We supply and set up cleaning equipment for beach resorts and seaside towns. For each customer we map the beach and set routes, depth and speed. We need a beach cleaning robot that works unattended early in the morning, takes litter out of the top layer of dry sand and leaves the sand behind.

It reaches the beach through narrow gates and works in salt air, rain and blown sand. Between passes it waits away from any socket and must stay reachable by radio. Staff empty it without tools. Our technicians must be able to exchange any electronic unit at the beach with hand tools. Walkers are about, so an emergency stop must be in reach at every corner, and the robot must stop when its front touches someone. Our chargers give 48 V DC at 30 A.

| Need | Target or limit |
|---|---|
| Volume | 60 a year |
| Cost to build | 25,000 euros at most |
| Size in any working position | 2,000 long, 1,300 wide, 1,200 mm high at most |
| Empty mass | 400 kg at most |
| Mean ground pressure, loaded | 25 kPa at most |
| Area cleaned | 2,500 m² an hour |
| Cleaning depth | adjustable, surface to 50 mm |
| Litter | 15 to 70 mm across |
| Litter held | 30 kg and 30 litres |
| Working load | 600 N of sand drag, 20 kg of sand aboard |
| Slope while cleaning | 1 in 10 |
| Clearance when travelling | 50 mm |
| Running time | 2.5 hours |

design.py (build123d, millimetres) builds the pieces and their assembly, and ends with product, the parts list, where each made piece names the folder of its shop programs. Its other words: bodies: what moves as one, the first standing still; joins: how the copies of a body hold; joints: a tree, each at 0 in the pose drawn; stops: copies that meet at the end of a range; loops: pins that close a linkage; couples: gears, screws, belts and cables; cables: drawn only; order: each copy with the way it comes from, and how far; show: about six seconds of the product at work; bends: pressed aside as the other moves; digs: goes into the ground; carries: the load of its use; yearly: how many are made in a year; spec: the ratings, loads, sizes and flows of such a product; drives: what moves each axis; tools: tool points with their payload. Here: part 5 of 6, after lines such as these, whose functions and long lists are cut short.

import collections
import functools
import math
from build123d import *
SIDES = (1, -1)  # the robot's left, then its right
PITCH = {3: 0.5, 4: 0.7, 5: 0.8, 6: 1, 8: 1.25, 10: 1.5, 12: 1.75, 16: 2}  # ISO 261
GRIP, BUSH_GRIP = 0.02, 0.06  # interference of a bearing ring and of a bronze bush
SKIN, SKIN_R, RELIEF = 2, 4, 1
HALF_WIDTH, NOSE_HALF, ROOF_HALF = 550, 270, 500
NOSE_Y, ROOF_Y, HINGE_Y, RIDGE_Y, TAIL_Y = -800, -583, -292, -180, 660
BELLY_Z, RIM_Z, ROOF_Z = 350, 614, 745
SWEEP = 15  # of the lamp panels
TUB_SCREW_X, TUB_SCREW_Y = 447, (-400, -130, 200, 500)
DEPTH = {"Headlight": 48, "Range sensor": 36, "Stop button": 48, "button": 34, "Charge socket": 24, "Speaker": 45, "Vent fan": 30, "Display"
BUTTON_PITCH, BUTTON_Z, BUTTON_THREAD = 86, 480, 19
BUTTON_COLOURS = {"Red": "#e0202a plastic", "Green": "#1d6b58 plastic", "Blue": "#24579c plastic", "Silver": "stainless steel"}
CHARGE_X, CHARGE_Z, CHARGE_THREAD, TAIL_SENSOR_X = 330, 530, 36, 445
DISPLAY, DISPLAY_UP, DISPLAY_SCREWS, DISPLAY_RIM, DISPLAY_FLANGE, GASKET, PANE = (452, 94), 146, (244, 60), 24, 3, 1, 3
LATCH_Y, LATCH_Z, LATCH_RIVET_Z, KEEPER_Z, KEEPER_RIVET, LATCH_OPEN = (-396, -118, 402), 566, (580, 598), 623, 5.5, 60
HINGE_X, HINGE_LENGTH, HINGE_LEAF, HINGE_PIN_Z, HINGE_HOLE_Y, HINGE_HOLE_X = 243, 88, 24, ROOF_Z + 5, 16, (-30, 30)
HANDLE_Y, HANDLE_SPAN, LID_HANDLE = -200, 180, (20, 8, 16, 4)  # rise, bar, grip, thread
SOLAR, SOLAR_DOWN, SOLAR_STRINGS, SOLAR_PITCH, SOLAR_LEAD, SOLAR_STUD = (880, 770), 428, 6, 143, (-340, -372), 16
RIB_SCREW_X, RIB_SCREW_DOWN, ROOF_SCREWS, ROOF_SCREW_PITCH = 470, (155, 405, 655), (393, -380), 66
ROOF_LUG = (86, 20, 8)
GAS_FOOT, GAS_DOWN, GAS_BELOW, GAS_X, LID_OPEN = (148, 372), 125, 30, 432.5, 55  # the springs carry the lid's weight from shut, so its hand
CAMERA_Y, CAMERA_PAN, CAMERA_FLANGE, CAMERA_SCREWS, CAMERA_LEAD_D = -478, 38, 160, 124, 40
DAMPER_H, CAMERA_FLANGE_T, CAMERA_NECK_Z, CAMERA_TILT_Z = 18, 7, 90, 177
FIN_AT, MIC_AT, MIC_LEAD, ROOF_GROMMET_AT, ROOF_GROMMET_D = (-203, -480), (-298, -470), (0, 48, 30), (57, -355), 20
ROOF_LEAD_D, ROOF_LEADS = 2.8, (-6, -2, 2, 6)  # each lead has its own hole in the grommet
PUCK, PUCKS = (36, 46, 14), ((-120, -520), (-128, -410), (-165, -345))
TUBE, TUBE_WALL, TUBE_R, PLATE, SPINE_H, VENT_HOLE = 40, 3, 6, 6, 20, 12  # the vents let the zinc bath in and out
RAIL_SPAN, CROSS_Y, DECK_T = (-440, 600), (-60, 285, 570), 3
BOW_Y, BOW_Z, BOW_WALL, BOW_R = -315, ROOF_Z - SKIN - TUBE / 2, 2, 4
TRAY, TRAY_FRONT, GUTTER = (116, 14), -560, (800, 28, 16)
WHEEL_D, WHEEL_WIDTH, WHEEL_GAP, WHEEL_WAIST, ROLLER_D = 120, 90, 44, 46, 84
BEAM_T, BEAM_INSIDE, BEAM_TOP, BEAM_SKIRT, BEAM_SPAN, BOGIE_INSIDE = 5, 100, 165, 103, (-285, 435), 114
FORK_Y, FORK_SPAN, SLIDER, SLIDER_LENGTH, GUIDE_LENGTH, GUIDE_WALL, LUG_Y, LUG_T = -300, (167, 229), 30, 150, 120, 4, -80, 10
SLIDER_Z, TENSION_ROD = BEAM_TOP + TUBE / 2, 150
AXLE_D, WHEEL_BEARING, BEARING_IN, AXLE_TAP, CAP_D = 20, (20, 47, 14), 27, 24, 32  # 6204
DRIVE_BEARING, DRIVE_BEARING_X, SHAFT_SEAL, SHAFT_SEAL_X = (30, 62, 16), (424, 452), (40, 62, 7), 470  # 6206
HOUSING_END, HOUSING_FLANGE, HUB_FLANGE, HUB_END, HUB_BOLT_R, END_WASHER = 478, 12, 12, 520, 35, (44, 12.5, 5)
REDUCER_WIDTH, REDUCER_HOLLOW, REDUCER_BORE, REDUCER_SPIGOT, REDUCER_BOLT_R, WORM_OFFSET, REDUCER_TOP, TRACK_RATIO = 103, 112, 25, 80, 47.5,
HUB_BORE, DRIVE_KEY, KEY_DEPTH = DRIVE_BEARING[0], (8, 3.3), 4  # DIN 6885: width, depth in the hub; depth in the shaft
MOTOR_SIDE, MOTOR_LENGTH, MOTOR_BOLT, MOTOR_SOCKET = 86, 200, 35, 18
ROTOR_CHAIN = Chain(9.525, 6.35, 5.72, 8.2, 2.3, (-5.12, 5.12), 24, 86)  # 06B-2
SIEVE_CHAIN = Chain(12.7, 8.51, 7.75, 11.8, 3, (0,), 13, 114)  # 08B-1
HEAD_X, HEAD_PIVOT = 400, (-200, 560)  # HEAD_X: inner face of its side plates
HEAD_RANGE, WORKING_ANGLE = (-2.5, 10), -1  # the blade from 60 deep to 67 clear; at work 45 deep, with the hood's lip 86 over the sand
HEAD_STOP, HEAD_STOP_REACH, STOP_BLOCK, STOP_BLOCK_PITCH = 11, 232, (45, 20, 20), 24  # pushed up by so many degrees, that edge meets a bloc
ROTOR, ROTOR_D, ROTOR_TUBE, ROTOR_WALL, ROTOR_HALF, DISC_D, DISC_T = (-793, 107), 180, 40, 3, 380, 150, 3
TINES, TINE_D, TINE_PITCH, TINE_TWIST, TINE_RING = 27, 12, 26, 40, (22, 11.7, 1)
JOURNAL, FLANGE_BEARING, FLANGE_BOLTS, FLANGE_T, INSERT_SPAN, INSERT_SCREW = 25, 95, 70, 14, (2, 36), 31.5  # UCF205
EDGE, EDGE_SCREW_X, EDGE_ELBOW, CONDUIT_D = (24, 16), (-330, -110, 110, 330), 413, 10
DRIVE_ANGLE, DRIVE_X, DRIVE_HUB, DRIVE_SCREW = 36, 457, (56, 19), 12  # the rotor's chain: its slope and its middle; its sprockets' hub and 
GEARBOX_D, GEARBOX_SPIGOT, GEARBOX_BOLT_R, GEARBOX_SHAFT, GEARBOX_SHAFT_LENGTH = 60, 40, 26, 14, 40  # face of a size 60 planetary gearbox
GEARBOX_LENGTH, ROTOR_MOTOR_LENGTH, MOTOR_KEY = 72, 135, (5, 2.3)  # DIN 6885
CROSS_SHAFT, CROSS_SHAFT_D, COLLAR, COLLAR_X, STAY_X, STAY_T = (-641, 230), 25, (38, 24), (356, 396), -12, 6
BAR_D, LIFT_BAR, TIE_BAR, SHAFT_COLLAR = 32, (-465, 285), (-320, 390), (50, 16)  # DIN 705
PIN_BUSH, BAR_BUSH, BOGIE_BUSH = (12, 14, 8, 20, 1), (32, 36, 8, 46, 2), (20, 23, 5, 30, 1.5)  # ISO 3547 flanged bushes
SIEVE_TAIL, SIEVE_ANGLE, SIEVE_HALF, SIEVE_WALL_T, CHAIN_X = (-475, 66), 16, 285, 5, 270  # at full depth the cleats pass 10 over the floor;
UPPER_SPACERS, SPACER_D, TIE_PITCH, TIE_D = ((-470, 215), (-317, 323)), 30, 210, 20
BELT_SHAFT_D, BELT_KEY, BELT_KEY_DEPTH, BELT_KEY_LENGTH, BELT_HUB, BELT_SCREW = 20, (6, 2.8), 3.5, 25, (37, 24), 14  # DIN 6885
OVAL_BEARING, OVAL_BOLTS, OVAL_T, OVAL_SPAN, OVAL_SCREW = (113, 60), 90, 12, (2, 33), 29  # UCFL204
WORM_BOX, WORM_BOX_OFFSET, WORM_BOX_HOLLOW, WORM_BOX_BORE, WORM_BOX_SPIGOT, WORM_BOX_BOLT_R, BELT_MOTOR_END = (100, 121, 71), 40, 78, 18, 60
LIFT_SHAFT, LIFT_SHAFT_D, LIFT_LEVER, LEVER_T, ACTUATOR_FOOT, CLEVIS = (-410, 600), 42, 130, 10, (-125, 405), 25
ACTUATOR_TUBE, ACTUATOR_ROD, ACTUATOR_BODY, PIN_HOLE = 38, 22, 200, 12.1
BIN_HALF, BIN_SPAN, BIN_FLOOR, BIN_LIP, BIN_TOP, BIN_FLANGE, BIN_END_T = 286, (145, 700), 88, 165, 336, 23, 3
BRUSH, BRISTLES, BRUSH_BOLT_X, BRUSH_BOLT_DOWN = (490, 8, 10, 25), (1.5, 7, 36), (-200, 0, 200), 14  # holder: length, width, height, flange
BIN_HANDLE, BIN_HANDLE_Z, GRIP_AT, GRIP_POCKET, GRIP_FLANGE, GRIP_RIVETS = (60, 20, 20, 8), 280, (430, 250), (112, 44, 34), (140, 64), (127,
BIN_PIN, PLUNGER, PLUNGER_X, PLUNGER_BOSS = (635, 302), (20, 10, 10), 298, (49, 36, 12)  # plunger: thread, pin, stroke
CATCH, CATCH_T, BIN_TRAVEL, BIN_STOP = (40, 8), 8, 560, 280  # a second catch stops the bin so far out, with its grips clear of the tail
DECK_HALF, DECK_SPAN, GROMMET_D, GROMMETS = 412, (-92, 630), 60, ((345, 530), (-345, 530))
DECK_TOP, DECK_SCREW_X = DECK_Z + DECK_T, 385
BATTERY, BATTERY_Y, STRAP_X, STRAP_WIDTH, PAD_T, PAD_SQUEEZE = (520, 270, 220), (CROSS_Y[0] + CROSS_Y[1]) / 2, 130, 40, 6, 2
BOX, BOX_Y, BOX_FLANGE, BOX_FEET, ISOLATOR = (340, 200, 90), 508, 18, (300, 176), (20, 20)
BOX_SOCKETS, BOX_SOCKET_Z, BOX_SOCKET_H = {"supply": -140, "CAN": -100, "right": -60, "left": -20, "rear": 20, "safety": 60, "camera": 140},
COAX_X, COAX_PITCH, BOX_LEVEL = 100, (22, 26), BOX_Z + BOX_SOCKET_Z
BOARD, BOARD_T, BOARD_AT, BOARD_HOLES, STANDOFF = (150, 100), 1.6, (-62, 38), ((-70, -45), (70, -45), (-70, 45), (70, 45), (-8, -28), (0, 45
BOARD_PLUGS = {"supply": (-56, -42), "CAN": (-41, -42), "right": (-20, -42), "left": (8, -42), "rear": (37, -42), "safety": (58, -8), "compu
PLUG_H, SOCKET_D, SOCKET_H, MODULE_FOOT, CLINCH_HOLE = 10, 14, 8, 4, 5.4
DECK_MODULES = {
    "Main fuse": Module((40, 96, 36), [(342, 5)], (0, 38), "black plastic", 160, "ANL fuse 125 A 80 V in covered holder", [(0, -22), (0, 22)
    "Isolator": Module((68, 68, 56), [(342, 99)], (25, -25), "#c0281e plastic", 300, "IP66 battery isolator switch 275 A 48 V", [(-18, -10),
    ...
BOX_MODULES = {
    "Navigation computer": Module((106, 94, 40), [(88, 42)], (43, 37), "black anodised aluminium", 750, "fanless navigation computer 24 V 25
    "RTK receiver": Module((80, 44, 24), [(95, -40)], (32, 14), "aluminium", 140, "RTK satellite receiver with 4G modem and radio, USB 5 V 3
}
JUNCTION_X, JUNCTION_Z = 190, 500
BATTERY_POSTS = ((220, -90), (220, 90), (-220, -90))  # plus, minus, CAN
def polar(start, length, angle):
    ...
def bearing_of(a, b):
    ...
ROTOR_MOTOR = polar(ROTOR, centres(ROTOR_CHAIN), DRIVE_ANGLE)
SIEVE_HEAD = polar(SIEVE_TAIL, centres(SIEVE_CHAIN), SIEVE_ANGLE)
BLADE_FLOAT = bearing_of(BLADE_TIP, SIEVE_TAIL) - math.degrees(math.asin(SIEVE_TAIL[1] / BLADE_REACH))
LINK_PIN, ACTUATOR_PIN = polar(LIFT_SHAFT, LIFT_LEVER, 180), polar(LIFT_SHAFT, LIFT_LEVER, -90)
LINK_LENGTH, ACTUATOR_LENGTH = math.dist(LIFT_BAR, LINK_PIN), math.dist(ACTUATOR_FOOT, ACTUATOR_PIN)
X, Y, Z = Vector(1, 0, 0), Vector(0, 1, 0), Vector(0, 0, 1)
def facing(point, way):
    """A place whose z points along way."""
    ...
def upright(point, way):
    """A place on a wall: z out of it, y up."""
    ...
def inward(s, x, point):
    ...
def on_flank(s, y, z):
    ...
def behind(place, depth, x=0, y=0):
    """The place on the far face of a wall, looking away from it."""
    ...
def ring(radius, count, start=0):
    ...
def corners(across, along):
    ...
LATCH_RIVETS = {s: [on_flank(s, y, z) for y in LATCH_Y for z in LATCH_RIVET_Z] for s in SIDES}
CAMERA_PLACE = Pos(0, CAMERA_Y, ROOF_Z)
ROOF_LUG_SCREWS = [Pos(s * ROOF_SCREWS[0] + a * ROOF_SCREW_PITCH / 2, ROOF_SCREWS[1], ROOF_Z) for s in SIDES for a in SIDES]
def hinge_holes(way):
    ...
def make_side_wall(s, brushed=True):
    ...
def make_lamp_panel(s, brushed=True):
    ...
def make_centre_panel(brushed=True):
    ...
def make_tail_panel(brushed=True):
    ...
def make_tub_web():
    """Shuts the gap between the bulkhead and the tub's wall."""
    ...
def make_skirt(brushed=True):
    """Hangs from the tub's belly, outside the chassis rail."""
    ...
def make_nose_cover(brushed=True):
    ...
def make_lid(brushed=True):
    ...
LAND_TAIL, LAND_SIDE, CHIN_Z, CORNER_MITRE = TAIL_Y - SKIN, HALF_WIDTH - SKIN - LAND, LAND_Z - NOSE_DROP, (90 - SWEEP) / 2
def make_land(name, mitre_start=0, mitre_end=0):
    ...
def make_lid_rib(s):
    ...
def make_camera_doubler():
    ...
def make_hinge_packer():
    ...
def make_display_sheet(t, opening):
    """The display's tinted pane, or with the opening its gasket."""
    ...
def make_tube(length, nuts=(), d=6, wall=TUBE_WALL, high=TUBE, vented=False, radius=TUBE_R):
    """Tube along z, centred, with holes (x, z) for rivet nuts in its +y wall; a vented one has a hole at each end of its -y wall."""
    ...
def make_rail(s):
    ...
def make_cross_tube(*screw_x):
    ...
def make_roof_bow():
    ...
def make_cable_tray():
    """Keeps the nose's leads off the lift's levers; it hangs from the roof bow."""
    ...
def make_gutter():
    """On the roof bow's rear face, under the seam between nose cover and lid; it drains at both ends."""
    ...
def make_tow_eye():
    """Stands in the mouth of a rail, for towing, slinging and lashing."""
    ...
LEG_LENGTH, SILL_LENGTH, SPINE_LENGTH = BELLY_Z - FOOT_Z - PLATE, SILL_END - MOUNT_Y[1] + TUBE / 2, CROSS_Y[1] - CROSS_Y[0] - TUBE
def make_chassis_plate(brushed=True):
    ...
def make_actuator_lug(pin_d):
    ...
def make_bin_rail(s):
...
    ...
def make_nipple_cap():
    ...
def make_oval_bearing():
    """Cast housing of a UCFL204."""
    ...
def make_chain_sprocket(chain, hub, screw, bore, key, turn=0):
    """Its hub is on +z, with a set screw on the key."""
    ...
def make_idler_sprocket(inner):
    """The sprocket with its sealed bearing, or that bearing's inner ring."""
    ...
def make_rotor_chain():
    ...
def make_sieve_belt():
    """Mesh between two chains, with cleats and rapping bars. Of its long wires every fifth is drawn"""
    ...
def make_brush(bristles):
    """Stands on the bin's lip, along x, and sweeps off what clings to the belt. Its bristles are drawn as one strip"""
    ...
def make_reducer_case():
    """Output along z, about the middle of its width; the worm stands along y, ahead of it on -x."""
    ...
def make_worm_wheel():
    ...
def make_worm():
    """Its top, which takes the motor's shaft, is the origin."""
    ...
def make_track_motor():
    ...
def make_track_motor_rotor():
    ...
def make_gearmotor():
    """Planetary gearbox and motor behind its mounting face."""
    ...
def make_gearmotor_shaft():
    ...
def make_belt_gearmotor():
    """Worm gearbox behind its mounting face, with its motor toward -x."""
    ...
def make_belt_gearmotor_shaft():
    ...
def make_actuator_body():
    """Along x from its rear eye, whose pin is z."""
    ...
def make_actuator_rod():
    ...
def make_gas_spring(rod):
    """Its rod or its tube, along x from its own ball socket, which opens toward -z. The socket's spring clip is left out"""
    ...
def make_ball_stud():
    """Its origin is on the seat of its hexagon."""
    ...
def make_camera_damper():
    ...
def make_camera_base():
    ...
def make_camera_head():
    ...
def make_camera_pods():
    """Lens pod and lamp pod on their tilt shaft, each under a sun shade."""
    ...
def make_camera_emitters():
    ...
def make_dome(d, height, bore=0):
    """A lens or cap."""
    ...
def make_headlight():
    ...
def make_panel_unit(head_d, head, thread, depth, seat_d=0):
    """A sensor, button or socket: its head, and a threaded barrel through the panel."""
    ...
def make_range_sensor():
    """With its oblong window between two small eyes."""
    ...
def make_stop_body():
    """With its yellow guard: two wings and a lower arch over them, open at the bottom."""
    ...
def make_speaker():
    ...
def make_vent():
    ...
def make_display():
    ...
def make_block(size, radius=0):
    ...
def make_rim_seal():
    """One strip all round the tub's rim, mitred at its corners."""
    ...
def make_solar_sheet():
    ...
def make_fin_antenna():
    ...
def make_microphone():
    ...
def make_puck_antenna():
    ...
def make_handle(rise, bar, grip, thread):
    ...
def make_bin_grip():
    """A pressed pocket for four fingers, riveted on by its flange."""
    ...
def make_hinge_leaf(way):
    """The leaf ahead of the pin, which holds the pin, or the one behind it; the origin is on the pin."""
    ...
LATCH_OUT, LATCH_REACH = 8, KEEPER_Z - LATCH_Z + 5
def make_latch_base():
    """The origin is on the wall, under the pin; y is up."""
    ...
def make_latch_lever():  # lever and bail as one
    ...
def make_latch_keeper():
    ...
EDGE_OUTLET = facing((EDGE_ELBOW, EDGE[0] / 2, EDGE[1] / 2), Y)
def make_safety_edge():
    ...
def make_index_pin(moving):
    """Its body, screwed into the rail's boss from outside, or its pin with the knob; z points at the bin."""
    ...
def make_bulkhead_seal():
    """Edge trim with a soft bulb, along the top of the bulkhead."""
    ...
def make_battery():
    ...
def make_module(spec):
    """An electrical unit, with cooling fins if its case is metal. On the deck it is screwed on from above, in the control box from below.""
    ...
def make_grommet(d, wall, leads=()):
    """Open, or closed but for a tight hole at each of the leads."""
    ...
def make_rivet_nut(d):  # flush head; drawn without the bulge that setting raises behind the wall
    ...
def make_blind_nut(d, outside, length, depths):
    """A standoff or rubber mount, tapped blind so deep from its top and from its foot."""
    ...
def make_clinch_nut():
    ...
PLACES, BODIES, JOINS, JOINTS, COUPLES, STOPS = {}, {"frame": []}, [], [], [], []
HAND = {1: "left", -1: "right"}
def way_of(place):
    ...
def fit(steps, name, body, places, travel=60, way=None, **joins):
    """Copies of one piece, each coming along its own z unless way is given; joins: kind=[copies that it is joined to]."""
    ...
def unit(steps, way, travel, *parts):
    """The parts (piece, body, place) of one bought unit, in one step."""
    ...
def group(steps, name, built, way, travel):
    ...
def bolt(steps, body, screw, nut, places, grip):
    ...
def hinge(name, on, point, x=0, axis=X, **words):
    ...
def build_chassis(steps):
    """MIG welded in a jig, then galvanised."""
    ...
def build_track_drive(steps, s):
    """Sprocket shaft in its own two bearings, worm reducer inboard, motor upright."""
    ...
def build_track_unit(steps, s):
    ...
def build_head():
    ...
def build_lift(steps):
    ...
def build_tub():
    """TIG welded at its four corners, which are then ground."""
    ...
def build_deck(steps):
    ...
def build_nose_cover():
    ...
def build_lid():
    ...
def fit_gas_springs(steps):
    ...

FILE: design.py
def build_robot():
    steps = []
    build_chassis(steps)
    for s in SIDES:
        build_track_drive(steps, s)
        build_track_unit(steps, s)
    group(steps, "head", build_head(), -Y, 600)
    build_lift(steps)
    group(steps, "tub", build_tub(), Z, 420)
    fit(steps, "Button screw M6x16", "frame", [Pos(s * TUB_SCREW_X, y, BELLY_Z + SKIN) for s in SIDES for y in TUB_SCREW_Y], 300)
    build_deck(steps)
    fit(steps, "Hinge packer", "frame", [Pos(s * HINGE_X, HINGE_Y - HINGE_HOLE_Y, ROOF_Z - SKIN) for s in SIDES])
    group(steps, "lid", build_lid(), Z, 350)
    fit(steps, "Button screw M5x16", "frame", [place * Pos(0, 0, 2) for place in hinge_holes(-1)], 30)
    fit_gas_springs(steps)
    steps += [{"group": "nose cover", "steps": build_nose_cover()}, {"put": ["@nose cover"], "path": [[0, -40, 0], [0, 0, 250]]}]
    fit(steps, "Button screw M5x10", "frame", ROOF_LUG_SCREWS, 30)
    for k, y in enumerate(LATCH_Y):
        for s in SIDES:
            name = f"{HAND[s]} latch {k}"
            held = unit(steps, s * X, 30, ("Latch base", "frame", on_flank(s, y, LATCH_Z)), ("Latch lever", name, on_flank(s, y, LATCH_Z)))
            hinge(name, "frame", (y, LATCH_Z), s * (HALF_WIDTH + LATCH_OUT), s * Y, range=[0, LATCH_OPEN], holds_by=held)
    fit(steps, "Rivet 3x4", "frame", [place * Pos(0, 0, 2) for s in SIDES for place in LATCH_RIVETS[s]], 20)
    drawer, grip = [], upright((0, BIN_SPAN[1], BIN_HANDLE_Z), Y)
    trough = fit(drawer, "Bin", "bin", Pos())
    for name, y, way in (("Bin lip", BIN_SPAN[0] + BIN_END_T, -Y), ("Bin tail", BIN_SPAN[1] - BIN_END_T, Y)):
        fit(drawer, name, "bin", upright((0, y, BIN_FLOOR + SKIN), way), weld=trough)
    fit(drawer, "Bin catch", "bin", [Pos(BIN_HALF, BIN_PIN[0] - PLUNGER[1] / 2 - 0.5 - out, BIN_PIN[1] - CATCH_T / 2) for out in (0, BIN_STOP)], way=X, weld=trough)
    lip = Pos(0, BIN_SPAN[0] + BIN_END_T, BIN_LIP)
    JOINS.append([*unit(drawer, Y, 30, ("Brush bristles", "bin", lip), ("Brush holder", "bin", lip)), "crimp"])
    bolt(drawer, "bin", "Button screw M5x16", "Lock nut M5", [upright((x, BIN_SPAN[0], BIN_LIP - BRUSH_BOLT_DOWN), -Y) for x in BRUSH_BOLT_X], BIN_END_T + SKIN)
    fit(drawer, "Bin grip", "bin", GRIP_PLACES)
    fit(drawer, "Rivet 3x4", "bin", [place * Pos(0, 0, 2) for place in BIN_GRIP_RIVETS], 20)
    fit(drawer, "Bin handle", "bin", grip)
    fit(drawer, "Button screw M8x20", "bin", [behind(grip, BIN_END_T, s * HANDLE_SPAN / 2) for s in SIDES])
    group(steps, "bin", drawer, Y, BIN_TRAVEL)
    seat = inward(1, PLUNGER_X + PLUNGER_BOSS[2], BIN_PIN)
    unit(steps, X, 35, ("Index plunger", "frame", seat), ("Index pin", "bin pin", seat))
    return steps


ORDER = build_robot()


# ---------------------------------------------------------------- the product

SHEET_ALU, BAR_ALU, STAINLESS = "aluminium 5052-H32", "aluminium 6061-T6", "stainless steel 316"
STEEL, STRONG_STEEL = "mild steel S235", "structural steel S355"
WHITE, BLACK, DARK, SAGE = "#eef2f6 paint", "#1c1d21 paint", "#43464b paint", "#a9b5ae paint"
BRIGHT, ANODISED, RUBBER = "stainless steel", "black anodised aluminium", "black rubber"
TRACK_MOTOR = "brushless motor 48 V 1 kW 3000 rpm, IP65, with spring brake and its hand release, Hall sensors and encoder"
REDUCER = "worm gearbox reducer NMRV063, 25:1, hollow shaft 25"
ROTOR_GEARMOTOR = "brushless gear motor 48 V 400 W 3000 rpm, 15:1, IP67, output bearings for 1500 N, with Hall sensors"
BELT_GEARMOTOR = "brushless gear motor 48 V 400 W 3000 rpm on worm gearbox NMRV040, 7.5:1, hollow shaft 18, IP66, with Hall sensors"
ACTUATOR = "linear actuator 48 V 150 W, 4000 N, stroke 100, IP67, self-locking to 18 kN, CAN, with position and current feedback"
GAS_SPRING = "gas spring 8/19, 150 N, stroke 250, 600 between its ball sockets"
IDLER_SPROCKET = "stainless idler sprocket 08B-1, 13 teeth, on a sealed ball bearing, bore 15"
PLUNGER_UNIT = "stainless spring index plunger M20 x 1.5, pin 10, with rest position"
STRIP_BRUSH = "nylon strip brush, trim 36, in a flanged aluminium holder, cut to 490"
CAMERA = "vehicle pan-tilt camera IP66, PoE 50 W, with lamp, stepper motors, worm gears and slip ring"
HEADLIGHT = "LED headlight 135 mm with amber ring, 24 V 20 W"
STOP = "emergency stop button 22 mm, two NC contacts, with guard"
SOLAR_PANEL = "semi-flexible solar panel 880 x 770, 18 V 110 W, with twelve fixing holes and M16 cable outlet"


def made(name, material, finish):
    return {"folder": name.lower().replace(" ", "_"), "material": material, "finish": finish}


def bought(what, finish=None, grams=None, **words):
    return {"bought": what, **({"finish": finish} if finish else {}), **({"grams": grams} if grams else {}), **words}


def tapped(d, mouth, depth, way=Z, pitch=None):
    return {"male": False, "d": d, "pitch": pitch or PITCH[d], "from": list(mouth), "to": list(Vector(*mouth) + way * depth)}


def barrel(d, pitch, length, at=(0, 0)):
    return {"male": True, "d": d, "pitch": pitch, "from": [*at, 0], "to": [*at, -length]}


def electrical(spec):
    words = {"threads": [tapped(4, (*p, 0), 10) for p in fixings(spec)]} if spec in BOX_MODULES.values() else {}
    return bought(spec.what, spec.finish, spec.grams, **words)


def set_screw_thread(outside, inside, z):
    return [tapped(6, (outside / 2, 0, z), inside - outside / 2, X)]


def actuator_travel(raised):
    """How far the actuator's rod runs out to raise the head by so many degrees."""
    bar = polar(HEAD_PIVOT, math.dist(HEAD_PIVOT, LIFT_BAR), bearing_of(HEAD_PIVOT, LIFT_BAR) - raised)
    span = math.dist(LIFT_SHAFT, bar)
    lever = bearing_of(LIFT_SHAFT, bar) - math.degrees(math.acos((LIFT_LEVER**2 + span**2 - LINK_LENGTH**2) / (2 * LIFT_LEVER * span)))
    return round(math.dist(ACTUATOR_FOOT, polar(LIFT_SHAFT, LIFT_LEVER, lever + 90)) - ACTUATOR_LENGTH, 1)


def copies_of(*names):
    return [f"{name}-{k + 1}" for name in names for k in range(len(PLACES[name]))]


def pinned(a, b, x, point):
    return {"between": [a, b], "at": [x, *point], "axis": [1, 0, 0]}


REDUCER_THREADS = [tapped(8, (*p, a * REDUCER_WIDTH / 2), -16 * a) for p in ring(REDUCER_BOLT_R, 4, 45) for a in SIDES]
REDUCER_THREADS += [tapped(6, (x - WORM_OFFSET, REDUCER_TOP, z), -14, Y) for x, z in corners(2 * MOTOR_BOLT, 2 * MOTOR_BOLT)]
GEARBOX_THREADS = [tapped(5, (*p, 0), -12) for p in ring(GEARBOX_BOLT_R, 4, 45)]
LIFT_RANGE = [actuator_travel(angle) for angle in HEAD_RANGE]

hinge("head", "frame", HEAD_PIVOT, axis=-X)
STOPS.append({"joint": "head", "at": HEAD_STOP, "between": ["Left head plate-1", "Head stop-1"]})
hinge("lift shaft", "frame", LIFT_SHAFT)
hinge("actuator", "frame", ACTUATOR_FOOT)
JOINTS.append({"name": "head lift", "type": "slide", "on": "actuator", "moves": "head lift", "at": [0, *ACTUATOR_PIN], "axis": [0, *polar((0, 0), 1, bearing_of(ACTUATOR_FOOT, ACTUATOR_PIN))], "range": LIFT_RANGE})
hinge("blade", "head", SIEVE_TAIL, range=[0, round(BLADE_FLOAT, 1)], holds_by="load")
STOPS.extend({"joint": "blade", "at": at, "between": ["Blade arm-2", "Wall spacer-1"]} for at in JOINTS[-1]["range"])
hinge("rotor", "head", ROTOR)
hinge("rotor motor", "head", ROTOR_MOTOR, -DRIVE_X)
hinge("belt", "head", SIEVE_HEAD, axis=-X)
hinge("camera pan", "frame", (CAMERA_Y, ROOF_Z + CAMERA_NECK_Z), axis=Z)
hinge("camera tilt", "camera pan", (CAMERA_Y, ROOF_Z + CAMERA_TILT_Z), axis=(*polar((0, 0), 1, CAMERA_PAN), 0), range=[-90, 90])
hinge("lid", "frame", (HINGE_Y, HINGE_PIN_Z), range=[0, LID_OPEN], after={f"{hand} latch {k}": LATCH_OPEN for hand in HAND.values() for k in (1, 2)}, holds_by=["Gas spring-1", "Gas spring rod-1"])
JOINTS.append({"name": "bin pin", "type": "slide", "on": "frame", "moves": "bin pin", "at": [PLUNGER_X + 20, *BIN_PIN], "axis": [1, 0, 0], "range": [0, PLUNGER[2]], "holds_by": ["Index plunger-1", "Index pin-1"]})
JOINTS.append({"name": "bin", "type": "slide", "on": "frame", "moves": "bin", "at": [0, GRIP_AT[0], BIN_TOP], "axis": [0, 1, 0], "range": [0, BIN_TRAVEL], "comes_out": True, "after": {"bin pin": PLUNGER[2]}})
COUPLES.append({"follows": "rotor motor", "drive": "rotor", "between": ["Rotor sprocket-1", "Motor sprocket-1"], "belt": "Rotor chain-1"})



def cable(d, *way, finish=RUBBER):
    """From the place of one terminal to that of another, round corners between them. A number is a corner so far
    out from the nearest terminal; a body's name hands the cable over to that body, in the bend that follows."""
    spots, bodies, body = [], [], "frame"
    ends = [item for item in way if isinstance(item, Location)]
    for item in way:
        if isinstance(item, str):
            body = item
            continue
        end = ends[len(spots) > 1]
        spots.append(item.position if isinstance(item, Location) else end.position + way_of(end) * item if isinstance(item, int) else Vector(item))
        bodies.append(body)
    runs = [(b - a).normalized() for a, b in zip(spots, spots[1:])]
    through, radius = [(bodies[0], spots[0], runs[0])], 3.5 * d
    for spot, come, go, before, after in zip(spots[1:], runs, runs[1:], bodies, bodies[1:]):
        half = math.radians(come.get_angle(go)) / 2
        reach = radius * math.tan(half) * (1 if before == after else 2)
        middle = [(after, spot + (go - come).normalized() * radius * (1 / math.cos(half) - 1), (come + go).normalized())] if half > 0.4 and before == after else []
        through += [(before, spot - come * reach, come), *middle, (after, spot + go * reach, go)] if half > 0.01 else []
    through.append((bodies[-1], spots[-1], runs[-1]))
    return {"d": d, "finish": finish, "through": [[on, [round(v, 1) for v in spot], [round(v, 3) + 0 for v in run]] for on, spot, run in through]}


def socket(name, k, number=0):
    spec = {**DECK_MODULES, **BOX_MODULES}[name]
    return PLACES[name][number] * Pos(*spec.sockets[k], spec.size[2] + SOCKET_H)


def plug(name):
    return PLACES["Controller board"][0] * Pos(*BOARD_PLUGS[name], BOARD_T + PLUG_H)


def back_of(name, number=0, kind=None, x=0, y=0):
    return behind(PLACES[name][number], DEPTH[kind or name], x, y)


def over(place, z):
    return place.position.X, place.position.Y, z


def hop(d, a, b, z, *via, finish=RUBBER):
    """Up from one socket to the height z, by points (x, y), and down into another."""
    return cable(d, a, over(a, z), *[(*p, z) for p in via], over(b, z), b, finish=finish)


def lane(s, inward_by, up, *ys):
    """Points on a line through the bulkhead's grommet on side s."""
    return [(s * (GROMMETS[0][0] - inward_by), y, GROMMETS[0][1] + up) for y in ys]


def into_box(name, y):
    """From y, level, to a socket on the control box."""
    return (BOX_SOCKETS[name], y, BOX_LEVEL), BOX_PLACE * SOCKET_PLACES[name] * ON_WASHER * Pos(0, 0, BOX_SOCKET_H)


def box_cables():
    """Inside the control box, from the backs of its sockets."""
    computer, receiver = lambda k: socket("Navigation computer", k), lambda k: socket("RTK receiver", k)
    back = lambda place: behind(BOX_PLACE * place * ON_WASHER, DEPTH["Box socket"])
    cables = [cable(5, back(SOCKET_PLACES[name]), 16, over(plug(name), BOX_LEVEL), plug(name)) for name in BOX_SOCKETS if name in BOARD_PLUGS]
    for place, (a, b) in zip(COAX_PLACES, corners(3, 3)):
        end = receiver(0) * Pos(a, b)
        cables.append(cable(ROOF_LEAD_D, back(place), 10, (end.position.X + 3 * a, BOX_Y - 52, 470), over(end, 470), end))
    return cables + [
        cable(5, back(SOCKET_PLACES["camera"]), 16, (135, BOX_Y - 40, 488), over(computer(2), 488), computer(2)),
        hop(4, computer(1), receiver(1), 484),
        hop(5, computer(0), plug("computer"), 486),
    ]

def power_cables():
    battery = [PLACES["Battery"][0] * Pos(*p, BATTERY[2] + SOCKET_H) for p in BATTERY_POSTS]
    block, breaker, red = lambda k: socket("Distribution block", k), lambda k: socket("Charge breaker", k), "#c0281e rubber"
    return [
        hop(9, battery[0], socket("Main fuse", 0), 660, (290, -22), finish=red),
        hop(9, socket("Main fuse", 1), socket("Isolator", 0), 492, finish=red),
        hop(9, socket("Isolator", 1), socket("Contactor", 0), 504, finish=red),
        hop(9, socket("Contactor", 1), socket("Contactor", 0, 1), 504, finish=red),
        hop(9, socket("Contactor", 1, 1), block(4), 504, finish=red),
        *[hop(4, socket("Precharge resistor", k), socket("Contactor", k, 1), 488, finish=red) for k in (0, 1)],
        hop(9, socket("Isolator", 2), block(5), 496, (398, 190), finish=red),
        hop(9, battery[1], block(0), 656),
        hop(11, block(6), socket("Track driver", 1), 500),
        hop(11, block(7), socket("Track driver", 1, 1), 566),
        hop(8, block(1), socket("Aux driver", 0), 615, (250, 268), (-300, 268)),
        hop(8, block(2), socket("Aux driver", 0, 1), 630, (290, 280), (-300, 280)),
        hop(7, block(8), socket("Converter", 0), 584),
        cable(9, socket("Main fuse", 2), 34, (300, 30, 500), (300, 215, 668), (-260, 215, 668), over(breaker(2), 570), breaker(2), finish=red),
        hop(9, block(9), breaker(5), 598),
        hop(6, breaker(4), socket("Solar controller", 0), 520, (-290, 320)),
        cable(9, back_of("Charge socket"), 40, (100, 420, 612), over(breaker(3), 612), breaker(3)),
        cable(8, socket("Converter", 1), 40, (-250, 300, BOX_LEVEL), (BOX_SOCKETS["supply"], 300, BOX_LEVEL), *into_box("supply", 375)),
        cable(5, "lid", back_of("Solar panel", 0, "stud", *SOLAR_LEAD), 22, (-340, -245, 715), (-230, -245, 715), "frame", (-230, -245, 630), (-333, -245, 630), *lane(-1, 12, 12, -150, 200), over(breaker(0), 542), breaker(0)),
        hop(5, breaker(1), socket("Solar controller", 1), 482, (-275, 292)),
        hop(5, battery[2], socket("Aux driver", 2), 645),
    ]


def drive_cables():
    cables = []
    for number, s in enumerate(SIDES):
        for d, k, a, z in ((12, 3 + (s > 0), 1, 535), (6, 3 + (s < 0), -1, 520)):
            cables.append(hop(d, socket("Track driver", k, number), PLACES["Track motor"][number] * Pos(0, a * MOTOR_SOCKET, MOTOR_LENGTH + SOCKET_H), z))
    rotor, belt, lift, (y, z) = socket("Aux driver", 3), socket("Aux driver", 3, 1), socket("Distribution block", 3), HEAD_PIVOT
    rotor_motor = behind(PLACES["Rotor gearmotor"][0], GEARBOX_LENGTH + ROTOR_MOTOR_LENGTH + SOCKET_H)
    belt_motor = PLACES["Belt gearmotor"][0] * facing((-BELT_MOTOR_END - SOCKET_H, WORM_BOX_OFFSET, -WORM_BOX[2] / 2), -X)
    actuator = lambda x: PLACES["Actuator"][0] * facing((x, -75, 0), -Y)
    return cables + [
        cable(8, "head", rotor_motor, 45, (-176, -330, 425), "frame", (-176, y, z - 12), *lane(-1, -12, -10, y), over(rotor, 520), rotor),
        cable(8, "head", belt_motor, 60, (-326, -255, 380), "frame", (-326, y - 30, z - 18), *lane(-1, -12, 12, -150), over(belt, 542), belt),
        cable(7, "actuator", actuator(48), "frame", 75, *lane(1, 12, 12, -140, 290), over(lift, 542), lift),
        cable(5, "actuator", actuator(34), "frame", 62, *lane(1, 0, 0, -135, 300), over(socket("Track driver", 2), 530), socket("Track driver", 2)),
        cable(5, socket("Track driver", 2, 1), 40, (-190, 350, 490), (BOX_SOCKETS["CAN"], 330, BOX_LEVEL), *into_box("CAN", 375)),
        hop(5, socket("Track driver", 0, 1), socket("Aux driver", 1, 1), 500, (-275, 255)),
        hop(5, socket("Aux driver", 2, 1), socket("Aux driver", 1), 470),
    ]


def nose_cables():
    """The two junction boxes on the bulkhead serve the nose; the one on the deck serves the tail."""
    cables = []
    for number, s in enumerate(SIDES):
        way = lambda k: socket("Junction box", k if s > 0 else k // 4 * 4 + 3 - k % 4, number + 1)
        buttons = [back_of(f"{colour} button", 0, "button") for colour in list(BUTTON_COLOURS)[2:][::s] if s > 0] or [back_of(f"{colour} button", 0, "button") for colour in ("Green", "Red")]
        ends = {0: buttons[0], 4: buttons[1], 2: back_of("Range sensor", number), 6: back_of("Headlight", number), 3: back_of("Stop button", number)}
        ends.update({1: back_of("Display", x=JUNCTION_X - 15)} if s > 0 else {})
        for k, end in ends.items():
            x, y, z = way(k).position.X + 7 * s * (k // 4), -160 - 14 * (k // 4), BOW_Z - TUBE / 2 - TRAY[1] + SKIN + 2.6
            cables.append(cable(5, way(k), 24 + 14 * (k // 4), (x, y, z), (x, TRAY_FRONT - 34, z), *[(x, TRAY_FRONT - 34, 570)] * (k not in (1, 3)), 30, end))
        trunk = BOX_SOCKETS[HAND[s]]
        cables.append(cable(8, way(7), 50, *lane(s, 12, -10, -186, 262), (trunk, 262, 520), (trunk, 320, BOX_LEVEL), *into_box(HAND[s], 375)))
    cables.append(cable(CONDUIT_D, "head", EDGE_PLACE * EDGE_OUTLET, 56, (EDGE_ELBOW, -810, 182), (EDGE_ELBOW, -720, 190), (EDGE_ELBOW, -610, 280), (EDGE_ELBOW, -565, 372), (365, -520, 405), (365, -340, 440), "frame", (365, -210, 560), (250, -200, 560), 64, socket("Junction box", 5, 1)))
    return cables


def tail_cables():
    rear = lambda k: socket("Junction box", k)
    return [
        cable(8, rear(4), 60, (BOX_SOCKETS["rear"], 310, 497), (BOX_SOCKETS["rear"], 345, BOX_LEVEL), *into_box("rear", 380)),
        hop(5, rear(3), socket("Track driver", 0), 472),
        *[cable(5, back_of("Range sensor", 2 + k), 30, (s * TAIL_SENSOR_X, 594, 556), over(rear(7 - k), 556), rear(7 - k)) for k, s in enumerate(SIDES)],
        cable(5, back_of("Stop button", 2), 40, (440, 378, 548), over(rear(2), 548), rear(2)),
        cable(5, back_of("Stop button", 3), 40, (-420, 410, 548), (100, 410, 548), over(rear(1), 548), rear(1)),
        cable(4, back_of("Speaker"), 40, (420, 312, 555), over(rear(5), 555), rear(5)),
        cable(4, back_of("Vent fan"), 40, (-420, 345, 555), over(rear(0), 555), rear(0)),
    ]


def safety_cables():
    """Each output of the safety relay has a cable of its own, with no supply core in it."""
    way = lambda k: socket("Safety relay", k)
    return [
        cable(6, way(6), 36, (BOX_SOCKETS["safety"], 362, BOX_LEVEL), *into_box("safety", 385)),
        *[hop(5, way(3 + k), socket("Contactor", 2, k), 500 - 8 * k, (60, 285 - 15 * k), (285, 285 + 8 * k)) for k in (0, 1)],
        hop(4, way(5), socket("Track driver", 5), 486, (100, 395), (214, 395)),
        cable(4, way(2), 16, (-6, 340, 480), (-170, 378, 480), (-230, 385, 480), over(socket("Track driver", 5, 1), 480), socket("Track driver", 5, 1)),
        hop(4, way(1), socket("Aux driver", 4, 1), 470, (-80, 262), (-270, 262)),
        hop(4, way(0), socket("Aux driver", 4), 460, (-100, 282), (-270, 275), (-285, 100)),
    ]


def roof_cables():
    (gx, gy), level, mic = ROOF_GROMMET_AT, ROOF_Z + 2, socket("Junction box", 2, 2)
    cables = [cable(6, behind(CAMERA_PLACE, -DAMPER_H), 100, (300, -260, 640), *lane(1, -12, -10, -230, 310), (BOX_SOCKETS["camera"], 306, 520), (BOX_SOCKETS["camera"], 330, BOX_LEVEL), *into_box("camera", 375))]
    dive = lambda k, z: [(x, gy + ROOF_LEADS[k], height) for x, height in ((gx - 60, level), (gx, level + 19), (gx, z))]
    cables.append(cable(ROOF_LEAD_D, PLACES["Microphone"][0] * facing(MIC_LEAD, Y), 36, (-225, gy - 22, level), (-120, gy - 20, level), *dive(2, 672), (mic.position.X, -240, 672), (mic.position.X, -160, 672), 24, mic))
    starts = [(back_of("Fin antenna", 0, "stud"), 22, (-90, gy - 45, 709), (gx, gy - 20, 676))]
    for (x, y), k in zip(PUCKS, (0, 1, 3)):
        run = [12, (x + 30, gy - 38 + 12 * k, level)] if y < gy else []
        starts.append((facing((x + PUCK[0] / 2, y, level), X), *run, *dive(k, 680)))
    for start, place, (a, b) in zip(starts, COAX_PLACES, corners(3, 3)):
        end, fan = BOX_PLACE * place * ON_WASHER * Pos(0, 0, BOX_SOCKET_H), a + 2 * b
        x, _, z = end.position
        cables.append(cable(ROOF_LEAD_D, *start, (300 + a, -250, 660 + b), *lane(1, -12 - a, 12 + b, -220, 322 + fan), (x, 322 + fan, 542 + b), (x, 345 + fan, z), end))
    return cables


# Rails
#   48 V, 100 A: battery, 125 A fuse, isolator; through two contactors in series to the switched ways of the distribution block,
#                and straight to its permanent way for the converter. 16 mm2 silicone singles, good for 150 A. With the isolator open, no load has a supply.
#                The precharge resistor lies across the second contactor only, which closes a second after the first.
#   48 V, 30 A:  charging socket and solar controller, through the charge breaker to the battery's side of the isolator, so it charges while off.
#                The breaker's diode keeps the socket's contacts dead; opened for service, it parts socket, panel and controller.
#   24 V, 7 A:   15 A converter, switched by the latching silver button, through the left junction box and the board; it cuts out on a low battery.
#                10 A fuse on the controller board, then a fuse for each plug: computer with camera 5 A, left 3 A, right 2 A, safety relay 2 A, rear 1 A.
#   5 V, 0.1 A:  regulator on the controller board, for the gate drivers of the lamp and fan switches.
#   3.3 V, 0.5 A: regulator on the controller board.
#   18 V, 6 A:   solar panel through the charge breaker to the solar controller, with a loop at the lid's hinge.
# Loads and inputs
#   Track motors, 25 A, 60 A peak: track drivers, each by one cable for phases and brake and one for Hall sensors and encoder.
#   Rotor motor and belt motor, 10 A each: auxiliary drivers, each by one cable for phases and Hall sensors, which twists on the head's pivot.
#   Lift actuator, 3 A: a switched way of the distribution block, and CAN; the computer trims the depth by its position and its current.
#   Drivers and the battery's protection circuit: CAN from the controller board.
#   Headlights, front range sensors, buttons, display, microphone: controller board, by the left and right junction boxes.
#   Fan, speaker and tail range sensors: controller board, by the rear junction box. Camera, with its pan and tilt motors: computer, by Ethernet with PoE.
#   Four stop buttons, two pulse-tested channels in series, the safety edge and the blue reset button: safety relay, by the junction boxes and the board.
#   The relay has an output for each contactor and reads back its mirror contact; without them the drives are dead and the spring brakes close.
#   It also has an output to the safe torque off input of each of the four drivers. A trip of the safety edge latches like a stop button:
#   tracks, rotor, belt and lift stay dead until someone presses the reset button.
#   Antennas: RTK receiver, by four coaxial leads.
# Each cable has all its cores in one sheath and a keyed plug or a lug at each end; plugs, lugs and the ties along its way are left out
CABLES = power_cables() + drive_cables() + nose_cables() + tail_cables() + safety_cables() + roof_cables() + box_cables()


if __name__ == "__main__":
    every = lambda name, piece: [place * piece for place in PLACES[name]]
    assembly = Compound(children=[
        *every("Left wall", make_side_wall(1)),  # Left wall
        *every("Left lamp panel", make_lamp_panel(1)),  # Left lamp panel
        *every("Left lid rib", make_lid_rib(1)),  # Left lid rib
        *every("Right wall", make_side_wall(-1)),  # Right wall
        *every("Right lamp panel", make_lamp_panel(-1)),  # Right lamp panel
        *every("Right lid rib", make_lid_rib(-1)),  # Right lid rib
        *every("Centre panel", make_centre_panel()),  # Centre panel
        *every("Tail panel", make_tail_panel()),  # Tail panel
        *every("Tub web", make_tub_web()),  # Tub web
        *every("Skirt", make_skirt()),  # Skirt
        *every("Nose cover", make_nose_cover()),  # Nose cover
        *every("Lid", make_lid()),  # Lid
        *every("Bin", make_bin()),  # Bin
        *every("Hood", make_hood()),  # Hood
        *every("Cover face", make_cover_face()),  # Cover face
        *every("Cover band", make_cover_band()),  # Cover band
        *every("Cover end", make_cover_end()),  # Cover end
        *every("Lid land", make_land("Lid land")),  # Lid land
        *every("Tail land", make_land("Tail land")),  # Tail land
        *every("Nose land", make_land("Nose land", CORNER_MITRE)),  # Nose land
        *every("Lamp land", make_land("Lamp land", 0, CORNER_MITRE)),  # Lamp land
        *every("Chin land", make_land("Chin land", SWEEP, SWEEP)),  # Chin land
        *every("Bin lip", make_bin_lip()),  # Bin lip
        *every("Bin tail", make_bin_tail()),  # Bin tail
        *every("Bin catch", make_bin_catch()),  # Bin catch
        *every("Camera doubler", make_camera_doubler()),  # Camera doubler
        *every("Hinge packer", make_hinge_packer()),  # Hinge packer
        *every("Display pane", make_display_sheet(PANE, False)),  # Display pane
        *every("Display gasket", make_display_sheet(GASKET, True)),  # Display gasket
        *every("Chassis plate", make_chassis_plate()),  # Chassis plate
        *every("Cross tube", make_cross_tube(STRAP_X, DECK_SCREW_X)),  # Cross tube
        *every("Tail tube", make_cross_tube(DECK_SCREW_X)),  # Tail tube
        *every("Spine tube", make_tube(SPINE_LENGTH, high=SPINE_H, vented=True)),  # Spine tube
        *every("Sill", make_block((TUBE, SILL_LENGTH, PLATE))),  # Sill
        *every("Cable tray", make_cable_tray()),  # Cable tray
        *every("Gutter", make_gutter()),  # Gutter
        *every("Tow eye", make_tow_eye()),  # Tow eye
        *every("Rail lip", make_block(RAIL_LIP)),  # Rail lip
        *every("Plunger boss", make_plunger_boss()),  # Plunger boss
        *every("Roof bow", make_roof_bow()),  # Roof bow
        *every("Leg", make_tube(LEG_LENGTH, vented=True)),  # Leg
        *every("Left rail", make_rail(1)),  # Left rail
        *every("Left bin rail", make_bin_rail(1)),  # Left bin rail
        *every("Left head plate", make_head_plate(1)),  # Left head plate
        *every("Right rail", make_rail(-1)),  # Right rail
        *every("Right bin rail", make_bin_rail(-1)),  # Right bin rail
        *every("Right head plate", make_head_plate(-1)),  # Right head plate
        *every("Plain lug", make_actuator_lug(PIN_HOLE)),  # Plain lug
        *every("Tapped lug", make_actuator_lug(10)),  # Tapped lug
        *every("Track beam", make_track_beam()),  # Track beam
        *every("Track mount", make_track_mount()),  # Track mount
        *every("Tension lug", make_tension_lug()),  # Tension lug
        *every("Roller bracket", make_roller_bracket()),  # Roller bracket
        *every("Bogie plate", make_bogie_plate()),  # Bogie plate
        *every("Idler fork", make_idler_fork()),  # Idler fork
        *every("Idler slider", make_idler_slider()),  # Idler slider
        *every("Idler guide", make_tube(GUIDE_LENGTH, wall=GUIDE_WALL)),  # Idler guide
        *every("Road wheel", make_wheel(WHEEL_D)),  # Road wheel
        *every("Carrier roller", make_wheel(ROLLER_D)),  # Carrier roller
        *every("Wheel axle", make_axle(BEAM_INSIDE)),  # Wheel axle
        *every("Bogie axle", make_axle(BOGIE_INSIDE)),  # Bogie axle
        *every("Bogie pin", make_bogie_pin()),  # Bogie pin
        *every("Hub cap", make_hub_cap(BEAM_INSIDE)),  # Hub cap
        *every("Bogie cap", make_hub_cap(BOGIE_INSIDE)),  # Bogie cap
        *every("Sprocket", make_sprocket()),  # Sprocket
        *every("Sprocket hub", make_sprocket_hub()),  # Sprocket hub
        *every("Sprocket shaft", make_sprocket_shaft()),  # Sprocket shaft
        *every("Bearing housing", make_bearing_housing()),  # Bearing housing
        *every("End washer", make_washer(*END_WASHER)),  # End washer
        *every("Hood bracket", make_hood_bracket()),  # Hood bracket
        *every("Head stop", make_screw_lug(STOP_BLOCK, 8, STOP_BLOCK_PITCH)),  # Head stop
        *every("Roof lug", make_screw_lug(ROOF_LUG, 5, ROOF_SCREW_PITCH)),  # Roof lug
        *every("Blade", make_blade()),  # Blade
        *every("Blade carrier", make_blade_carrier()),  # Blade carrier
        *every("Shear ear", make_shear_ear()),  # Shear ear
        *every("Blade arm", make_blade_arm()),  # Blade arm
        *every("Apron", make_apron()),  # Apron
        *every("Apron bar", make_apron_bar()),  # Apron bar
        *every("Rotor tube", make_rotor_tube()),  # Rotor tube
        *every("Idle stub", make_rotor_stub(1)),  # Idle stub
        *every("Drive stub", make_rotor_stub(-1)),  # Drive stub
        *every("Rotor disc", make_washer(DISC_D, 32.3, DISC_T)),  # Rotor disc
        *every("Motor cup", make_motor_cup()),  # Motor cup
        *every("Head bar", make_bar(BAR_D, 2 * HEAD_X, 10)),  # Head bar
        *every("Tie bar", make_bar(SPACER_D, 2 * HEAD_X, 10)),  # Tie bar
        *every("Cross shaft", make_bar(CROSS_SHAFT_D, 2 * HEAD_X, 10)),  # Cross shaft
        *every("Cross collar", make_cross_collar()),  # Cross collar
        *every("Centre stay", make_centre_stay()),  # Centre stay
        *every("Pivot sleeve", make_pivot_sleeve()),  # Pivot sleeve
        *every("Pivot bush", make_bush()),  # Pivot bush
        *every("Left sieve wall", make_sieve_wall(1)),  # Left sieve wall
        *every("Right sieve wall", make_sieve_wall(-1)),  # Right sieve wall
        *every("Wall spacer", make_bar(SPACER_D, HEAD_X - WALL_OUT, 8)),  # Wall spacer
        *every("Sieve tie", make_bar(TIE_D, 2 * SIEVE_HALF, 8)),  # Sieve tie
        *every("Runner", make_runner()),  # Runner
        *every("Shaker rail", make_shaker_rail()),  # Shaker rail
        *every("Chain cover", make_chain_cover()),  # Chain cover
        *every("Idler axle", make_idler_axle()),  # Idler axle
        *every("Idler spacer", make_idler_spacer()),  # Idler spacer
        *every("Belt shaft", make_belt_shaft()),  # Belt shaft
        *every("Lift shaft", make_lift_shaft()),  # Lift shaft
        *every("Plain lever", make_lever(LIFT_LEVER, LIFT_SHAFT_D + 0.3, PIN_HOLE, LEVER_T, 33, 18)),  # Plain lever
        *every("Tapped lever", make_lever(LIFT_LEVER, LIFT_SHAFT_D + 0.3, 10, LEVER_T, 33, 18)),  # Tapped lever
        *every("Lift link", make_lift_link()),  # Lift link
        *every("Deck", make_deck()),  # Deck
        *every("Battery strap", make_battery_strap()),  # Battery strap
        *every("Battery chock", make_battery_chock()),  # Battery chock
        *every("Control box", make_control_box()),  # Control box
        *every("Box lid", make_box_top(SKIN, False)),  # Box lid
        *every("Box gasket", make_box_top(SKIN, True)),  # Box gasket
        *every("Controller board", make_controller_board()),  # Controller board
        *every("Rubber track", make_track()),  # Rubber track
        *every("Wheel bearing inner", make_bearing_ring(WHEEL_BEARING, False)),  # Wheel bearing inner
        *every("Wheel bearing outer", make_bearing_ring(WHEEL_BEARING, True)),  # Wheel bearing outer
        *every("Drive bearing inner", make_drive_bearing(False)),  # Drive bearing inner
        *every("Drive bearing outer", make_drive_bearing(True)),  # Drive bearing outer
        *every("Shaft seal", make_washer(SHAFT_SEAL[1], SHAFT_SEAL[0], SHAFT_SEAL[2])),  # Shaft seal
        *every("Circlip", make_circlip()),  # Circlip
        *every("Key 8x7x36", make_key(8, 7, SHAFT_KEY)),  # Key 8x7x36
        *every("Key 8x7x20", make_key(8, 7, ROTOR_KEY)),  # Key 8x7x20
        *every("Key 6x6x25", make_key(6, 6, BELT_KEY_LENGTH)),  # Key 6x6x25
        *every("Worm reducer", make_reducer_case()),  # Worm reducer
        *every("Worm wheel", make_worm_wheel()),  # Worm wheel
        *every("Worm", make_worm()),  # Worm
        *every("Track motor", make_track_motor()),  # Track motor
        *every("Track motor rotor", make_track_motor_rotor()),  # Track motor rotor
        *every("Rotor gearmotor", make_gearmotor()),  # Rotor gearmotor
        *every("Rotor gearmotor shaft", make_gearmotor_shaft()),  # Rotor gearmotor shaft
        *every("Belt gearmotor", make_belt_gearmotor()),  # Belt gearmotor
        *every("Belt gearmotor shaft", make_belt_gearmotor_shaft()),  # Belt gearmotor shaft
        *every("Tine", make_rod(TINE_D, ROTOR_D)),  # Tine
        *every("Tine ring", make_washer(*TINE_RING)),  # Tine ring
        *every("Flange bearing", make_flange_bearing()),  # Flange bearing
        *every("Flange bearing insert", make_insert(JOURNAL, INSERT_SPAN, INSERT_SCREW)),  # Flange bearing insert
        *every("Nipple cap", make_nipple_cap()),  # Nipple cap
        *every("Oval bearing", make_oval_bearing()),  # Oval bearing
        *every("Oval bearing insert", make_insert(BELT_SHAFT_D, OVAL_SPAN, OVAL_SCREW)),  # Oval bearing insert
        *every("Rotor sprocket", make_chain_sprocket(ROTOR_CHAIN, DRIVE_HUB, DRIVE_SCREW, JOURNAL, DRIVE_KEY, -DRIVE_ANGLE)),  # Rotor sprocket
        *every("Motor sprocket", make_chain_sprocket(ROTOR_CHAIN, DRIVE_HUB, DRIVE_SCREW, GEARBOX_SHAFT, MOTOR_KEY, -DRIVE_ANGLE)),  # Motor sprocket
        *every("Rotor chain", make_rotor_chain()),  # Rotor chain
        *every("Belt sprocket", make_chain_sprocket(SIEVE_CHAIN, BELT_HUB, BELT_SCREW, BELT_SHAFT_D, BELT_KEY)),  # Belt sprocket
        *every("Idler sprocket", make_idler_sprocket(False)),  # Idler sprocket
        *every("Idler sprocket ring", make_idler_sprocket(True)),  # Idler sprocket ring
        *every("Sieve belt", make_sieve_belt()),  # Sieve belt
        *every("Brush holder", make_brush(False)),  # Brush holder
        *every("Brush bristles", make_brush(True)),  # Brush bristles
        *every("Shaft collar", make_shaft_collar()),  # Shaft collar
        *every("Pin bush", make_flanged_bush(PIN_BUSH)),  # Pin bush
        *every("Bar bush", make_flanged_bush(BAR_BUSH)),  # Bar bush
        *every("Bogie bush", make_flanged_bush(BOGIE_BUSH)),  # Bogie bush
        *every("Eye bush", make_washer(PIN_BUSH[1] + GRIP, PIN_BUSH[0] + 0.05, CLEVIS - 1)),  # Eye bush
        *every("Actuator", make_actuator_body()),  # Actuator
        *every("Actuator rod", make_actuator_rod()),  # Actuator rod
        *every("Gas spring", make_gas_spring(False)),  # Gas spring
        *every("Gas spring rod", make_gas_spring(True)),  # Gas spring rod
        *every("Ball stud", make_ball_stud()),  # Ball stud
        *every("Camera damper", make_camera_damper()),  # Camera damper
        *every("Camera base", make_camera_base()),  # Camera base
        *every("Camera head", make_camera_head()),  # Camera head
        *every("Camera pods", make_camera_pods()),  # Camera pods
        *every("Camera lens", make_dome(38, 3)),  # Camera lens
        *every("Camera lamp", make_camera_emitters()),  # Camera lamp
        *every("Headlight", make_headlight()),  # Headlight
        *every("Headlight ring", make_dome(112, 5, 88)),  # Headlight ring
        *every("Headlight lens", make_dome(52, 14)),  # Headlight lens
        *every("Range sensor", make_range_sensor()),  # Range sensor
        *every("Charge socket", make_panel_unit(52, 14, CHARGE_THREAD, DEPTH["Charge socket"], 34)),  # Charge socket
        *every("Stop button", make_stop_body()),  # Stop button
        *every("Stop mushroom", make_dome(40, 12)),  # Stop mushroom
        *every("Red button", make_panel_unit(25, 3, BUTTON_THREAD, DEPTH["button"], 19)),  # Red button
        *every("Red cap", make_dome(19, 8)),  # Red cap
        *every("Green button", make_panel_unit(25, 3, BUTTON_THREAD, DEPTH["button"], 19)),  # Green button
        *every("Green cap", make_dome(19, 5)),  # Green cap
        *every("Blue button", make_panel_unit(25, 3, BUTTON_THREAD, DEPTH["button"], 19)),  # Blue button
        *every("Blue cap", make_dome(19, 5)),  # Blue cap
        *every("Silver button", make_panel_unit(25, 3, BUTTON_THREAD, DEPTH["button"], 19)),  # Silver button
        *every("Silver cap", make_dome(19, 5)),  # Silver cap
        *every("Ring nut M12", make_ring_nut(12)),  # Ring nut M12
        *every("Ring nut M16", make_ring_nut(16)),  # Ring nut M16
        *every("Ring nut M19", make_ring_nut(19)),  # Ring nut M19
        *every("Ring nut M22", make_ring_nut(22)),  # Ring nut M22
        *every("Ring nut M30", make_ring_nut(30)),  # Ring nut M30
        *every("Ring nut M36", make_ring_nut(36)),  # Ring nut M36
        *every("Ring nut M90", make_ring_nut(90)),  # Ring nut M90
        *every("Speaker", make_speaker()),  # Speaker
        *every("Vent fan", make_vent()),  # Vent fan
        *every("Display", make_display()),  # Display
        *every("Solar panel", make_solar_sheet()),  # Solar panel
        *every("Solar cells", make_block((SOLAR_PITCH - 3, SOLAR[1] - 24, 1))),  # Solar cells
        *every("Fin antenna", make_fin_antenna()),  # Fin antenna
        *every("Microphone", make_microphone()),  # Microphone
        *every("Puck antenna", make_puck_antenna()),  # Puck antenna
        *every("Handle", make_handle(*LID_HANDLE)),  # Handle
        *every("Bin handle", make_handle(*BIN_HANDLE)),  # Bin handle
        *every("Bin grip", make_bin_grip()),  # Bin grip
        *every("Hinge leaf", make_hinge_leaf(-1)),  # Hinge leaf
        *every("Hinge flap", make_hinge_leaf(1)),  # Hinge flap
        *every("Latch base", make_latch_base()),  # Latch base
        *every("Latch lever", make_latch_lever()),  # Latch lever
        *every("Latch keeper", make_latch_keeper()),  # Latch keeper
        *every("Safety edge", make_safety_edge()),  # Safety edge
        *every("Index plunger", make_index_pin(False)),  # Index plunger
        *every("Index pin", make_index_pin(True)),  # Index pin

        *every("Rim seal", make_rim_seal()),  # Rim seal
        *every("Bulkhead seal", make_bulkhead_seal()),  # Bulkhead seal
        *every("Battery", make_battery()),  # Battery
        *every("Battery pad", make_block((STRAP_WIDTH, BATTERY[1] - 20, PAD_T))),  # Battery pad
        *every("Main fuse", make_module(DECK_MODULES["Main fuse"])),  # Main fuse
        *every("Isolator", make_module(DECK_MODULES["Isolator"])),  # Isolator
        *every("Contactor", make_module(DECK_MODULES["Contactor"])),  # Contactor
        *every("Precharge resistor", make_module(DECK_MODULES["Precharge resistor"])),  # Precharge resistor
        *every("Distribution block", make_module(DECK_MODULES["Distribution block"])),  # Distribution block
        *every("Track driver", make_module(DECK_MODULES["Track driver"])),  # Track driver
        *every("Aux driver", make_module(DECK_MODULES["Aux driver"])),  # Aux driver
        *every("Converter", make_module(DECK_MODULES["Converter"])),  # Converter
        *every("Solar controller", make_module(DECK_MODULES["Solar controller"])),  # Solar controller
        *every("Charge breaker", make_module(DECK_MODULES["Charge breaker"])),  # Charge breaker
        *every("Junction box", make_module(DECK_MODULES["Junction box"])),  # Junction box
        *every("Navigation computer", make_module(BOX_MODULES["Navigation computer"])),  # Navigation computer
        *every("RTK receiver", make_module(BOX_MODULES["RTK receiver"])),  # RTK receiver
        *every("Safety relay", make_module(DECK_MODULES["Safety relay"])),  # Safety relay
        *every("Roof grommet", make_grommet(ROOF_GROMMET_D, SKIN, ROOF_LEADS)),  # Roof grommet
        *every("Grommet", make_grommet(GROMMET_D, DECK_T)),  # Grommet
        *every("Box isolator", make_blind_nut(5, *ISOLATOR, [6, 6])),  # Box isolator
        *every("Box socket", make_panel_unit(21, BOX_SOCKET_H, 16, DEPTH["Box socket"])),  # Box socket
        *every("Coax socket", make_panel_unit(17, BOX_SOCKET_H, 12, DEPTH["Box socket"])),  # Coax socket
        *every("Breather", make_panel_unit(17, 6, 12, DEPTH["Box socket"])),  # Breather
        *every("Standoff M3x10", make_blind_nut(3, 4.2, STANDOFF, [6])),  # Standoff M3x10
        *every("Sealing washer M4", make_washer(9, 4, GASKET)),  # Sealing washer M4
        *every("Sealing washer M5", make_washer(11, 5, GASKET)),  # Sealing washer M5
        *every("Sealing washer M12", make_washer(17, 12, GASKET)),  # Sealing washer M12
        *every("Sealing washer M16", make_washer(21, 16, GASKET)),  # Sealing washer M16
        *every("Rivet nut M5", make_rivet_nut(5)),  # Rivet nut M5
        *every("Rivet nut M6", make_rivet_nut(6)),  # Rivet nut M6
        *every("Clinch nut M4", make_clinch_nut()),  # Clinch nut M4
        *every("Shoulder screw 12x10", make_shoulder_screw(12, 10)),  # Shoulder screw 12x10
        *every("Shoulder screw 12x35", make_shoulder_screw(12, 35)),  # Shoulder screw 12x35
        *every("Flange bolt M12x25", make_fastener("DIN6921 M12x25")),  # Flange bolt M12x25
        *every("Flange bolt M12x35", make_fastener("DIN6921 M12x35")),  # Flange bolt M12x35
        *every("Tension rod", make_fastener(f"ROD M16x{TENSION_ROD}")),  # Tension rod
        *every("Button screw M3x6", make_fastener("ISO7380 M3x6")),  # Button screw M3x6
        *every("Button screw M4x8", make_fastener("ISO7380 M4x8")),  # Button screw M4x8
        *every("Button screw M4x10", make_fastener("ISO7380 M4x10")),  # Button screw M4x10
        *every("Button screw M4x16", make_fastener("ISO7380 M4x16")),  # Button screw M4x16
        *every("Button screw M5x8", make_fastener("ISO7380 M5x8")),  # Button screw M5x8
        *every("Button screw M5x10", make_fastener("ISO7380 M5x10")),  # Button screw M5x10
        *every("Button screw M5x12", make_fastener("ISO7380 M5x12")),  # Button screw M5x12
        *every("Button screw M5x16", make_fastener("ISO7380 M5x16")),  # Button screw M5x16
        *every("Button screw M5x25", make_fastener("ISO7380 M5x25")),  # Button screw M5x25
        *every("Button screw M6x10", make_fastener("ISO7380 M6x10")),  # Button screw M6x10
        *every("Button screw M6x12", make_fastener("ISO7380 M6x12")),  # Button screw M6x12
        *every("Button screw M6x16", make_fastener("ISO7380 M6x16")),  # Button screw M6x16
        *every("Button screw M6x20", make_fastener("ISO7380 M6x20")),  # Button screw M6x20
        *every("Button screw M8x20", make_fastener("ISO7380 M8x20")),  # Button screw M8x20
        *every("Button screw M10x25", make_fastener("ISO7380 M10x25")),  # Button screw M10x25
        *every("Cap screw M6x12", make_fastener("ISO4762 M6x12")),  # Cap screw M6x12
        *every("Cap screw M6x20", make_fastener("ISO4762 M6x20")),  # Cap screw M6x20
        *every("Cap screw M8x25", make_fastener("ISO4762 M8x25")),  # Cap screw M8x25
        *every("Cap screw M8x30", make_fastener("ISO4762 M8x30")),  # Cap screw M8x30
        *every("Countersunk screw M6x16", make_fastener("ISO10642 M6x16")),  # Countersunk screw M6x16
        *every("Washer screw M6x16", make_fastener("ISO10644 M6x16")),  # Washer screw M6x16
        *every("Hex bolt M6x60", make_fastener("ISO4017 M6x60")),  # Hex bolt M6x60
        *every("Hex bolt M10x35", make_fastener("ISO4017 M10x35")),  # Hex bolt M10x35
        *every("Shear bolt", make_fastener("ISO4017 M4x20")),  # Shear bolt
        *every("Set screw M6x6", make_fastener("ISO4026 M6x6")),  # Set screw M6x6
        *every("Set screw M6x16", make_fastener("ISO4026 M6x16")),  # Set screw M6x16
        *every("Set screw M8x10", make_fastener("ISO4026 M8x10")),  # Set screw M8x10
        *every("Rivet 3x4", make_fastener("RIVET 3x4")),  # Rivet 3x4
        *every("Nut M6", make_fastener("ISO4032 M6")),  # Nut M6
        *every("Nut M12", make_fastener("ISO4032 M12")),  # Nut M12
        *every("Nut M16", make_fastener("ISO4032 M16")),  # Nut M16
        *every("Lock nut M4", make_fastener("ISO10511 M4")),  # Lock nut M4
        *every("Lock nut M5", make_fastener("ISO10511 M5")),  # Lock nut M5
        *every("Lock nut M6", make_fastener("ISO10511 M6")),  # Lock nut M6
        *every("Lock nut M10", make_fastener("ISO10511 M10")),  # Lock nut M10
    ])

product = {
    "name": "Tracked beach cleaning robot",
    "yearly": 60,
    "pieces": {
        "Left wall": made("Left wall", SHEET_ALU, WHITE),
        "Left lamp panel": made("Left lamp panel", SHEET_ALU, WHITE),
        "Left lid rib": made("Left lid rib", SHEET_ALU, WHITE),
        "Right wall": made("Right wall", SHEET_ALU, WHITE),
        "Right lamp panel": made("Right lamp panel", SHEET_ALU, WHITE),
        "Right lid rib": made("Right lid rib", SHEET_ALU, WHITE),
        "Centre panel": made("Centre panel", SHEET_ALU, WHITE),
        "Tail panel": made("Tail panel", SHEET_ALU, WHITE),
        "Tub web": made("Tub web", SHEET_ALU, WHITE),
        "Skirt": made("Skirt", SHEET_ALU, WHITE),
        "Nose cover": made("Nose cover", SHEET_ALU, WHITE),
        "Lid": made("Lid", SHEET_ALU, WHITE),
        "Bin": made("Bin", SHEET_ALU, WHITE),
        "Hood": made("Hood", SHEET_ALU, WHITE),
        "Cover face": made("Cover face", SHEET_ALU, WHITE),
        "Cover band": made("Cover band", SHEET_ALU, WHITE),
        "Cover end": made("Cover end", SHEET_ALU, WHITE),
        "Lid land": made("Lid land", SHEET_ALU, WHITE),
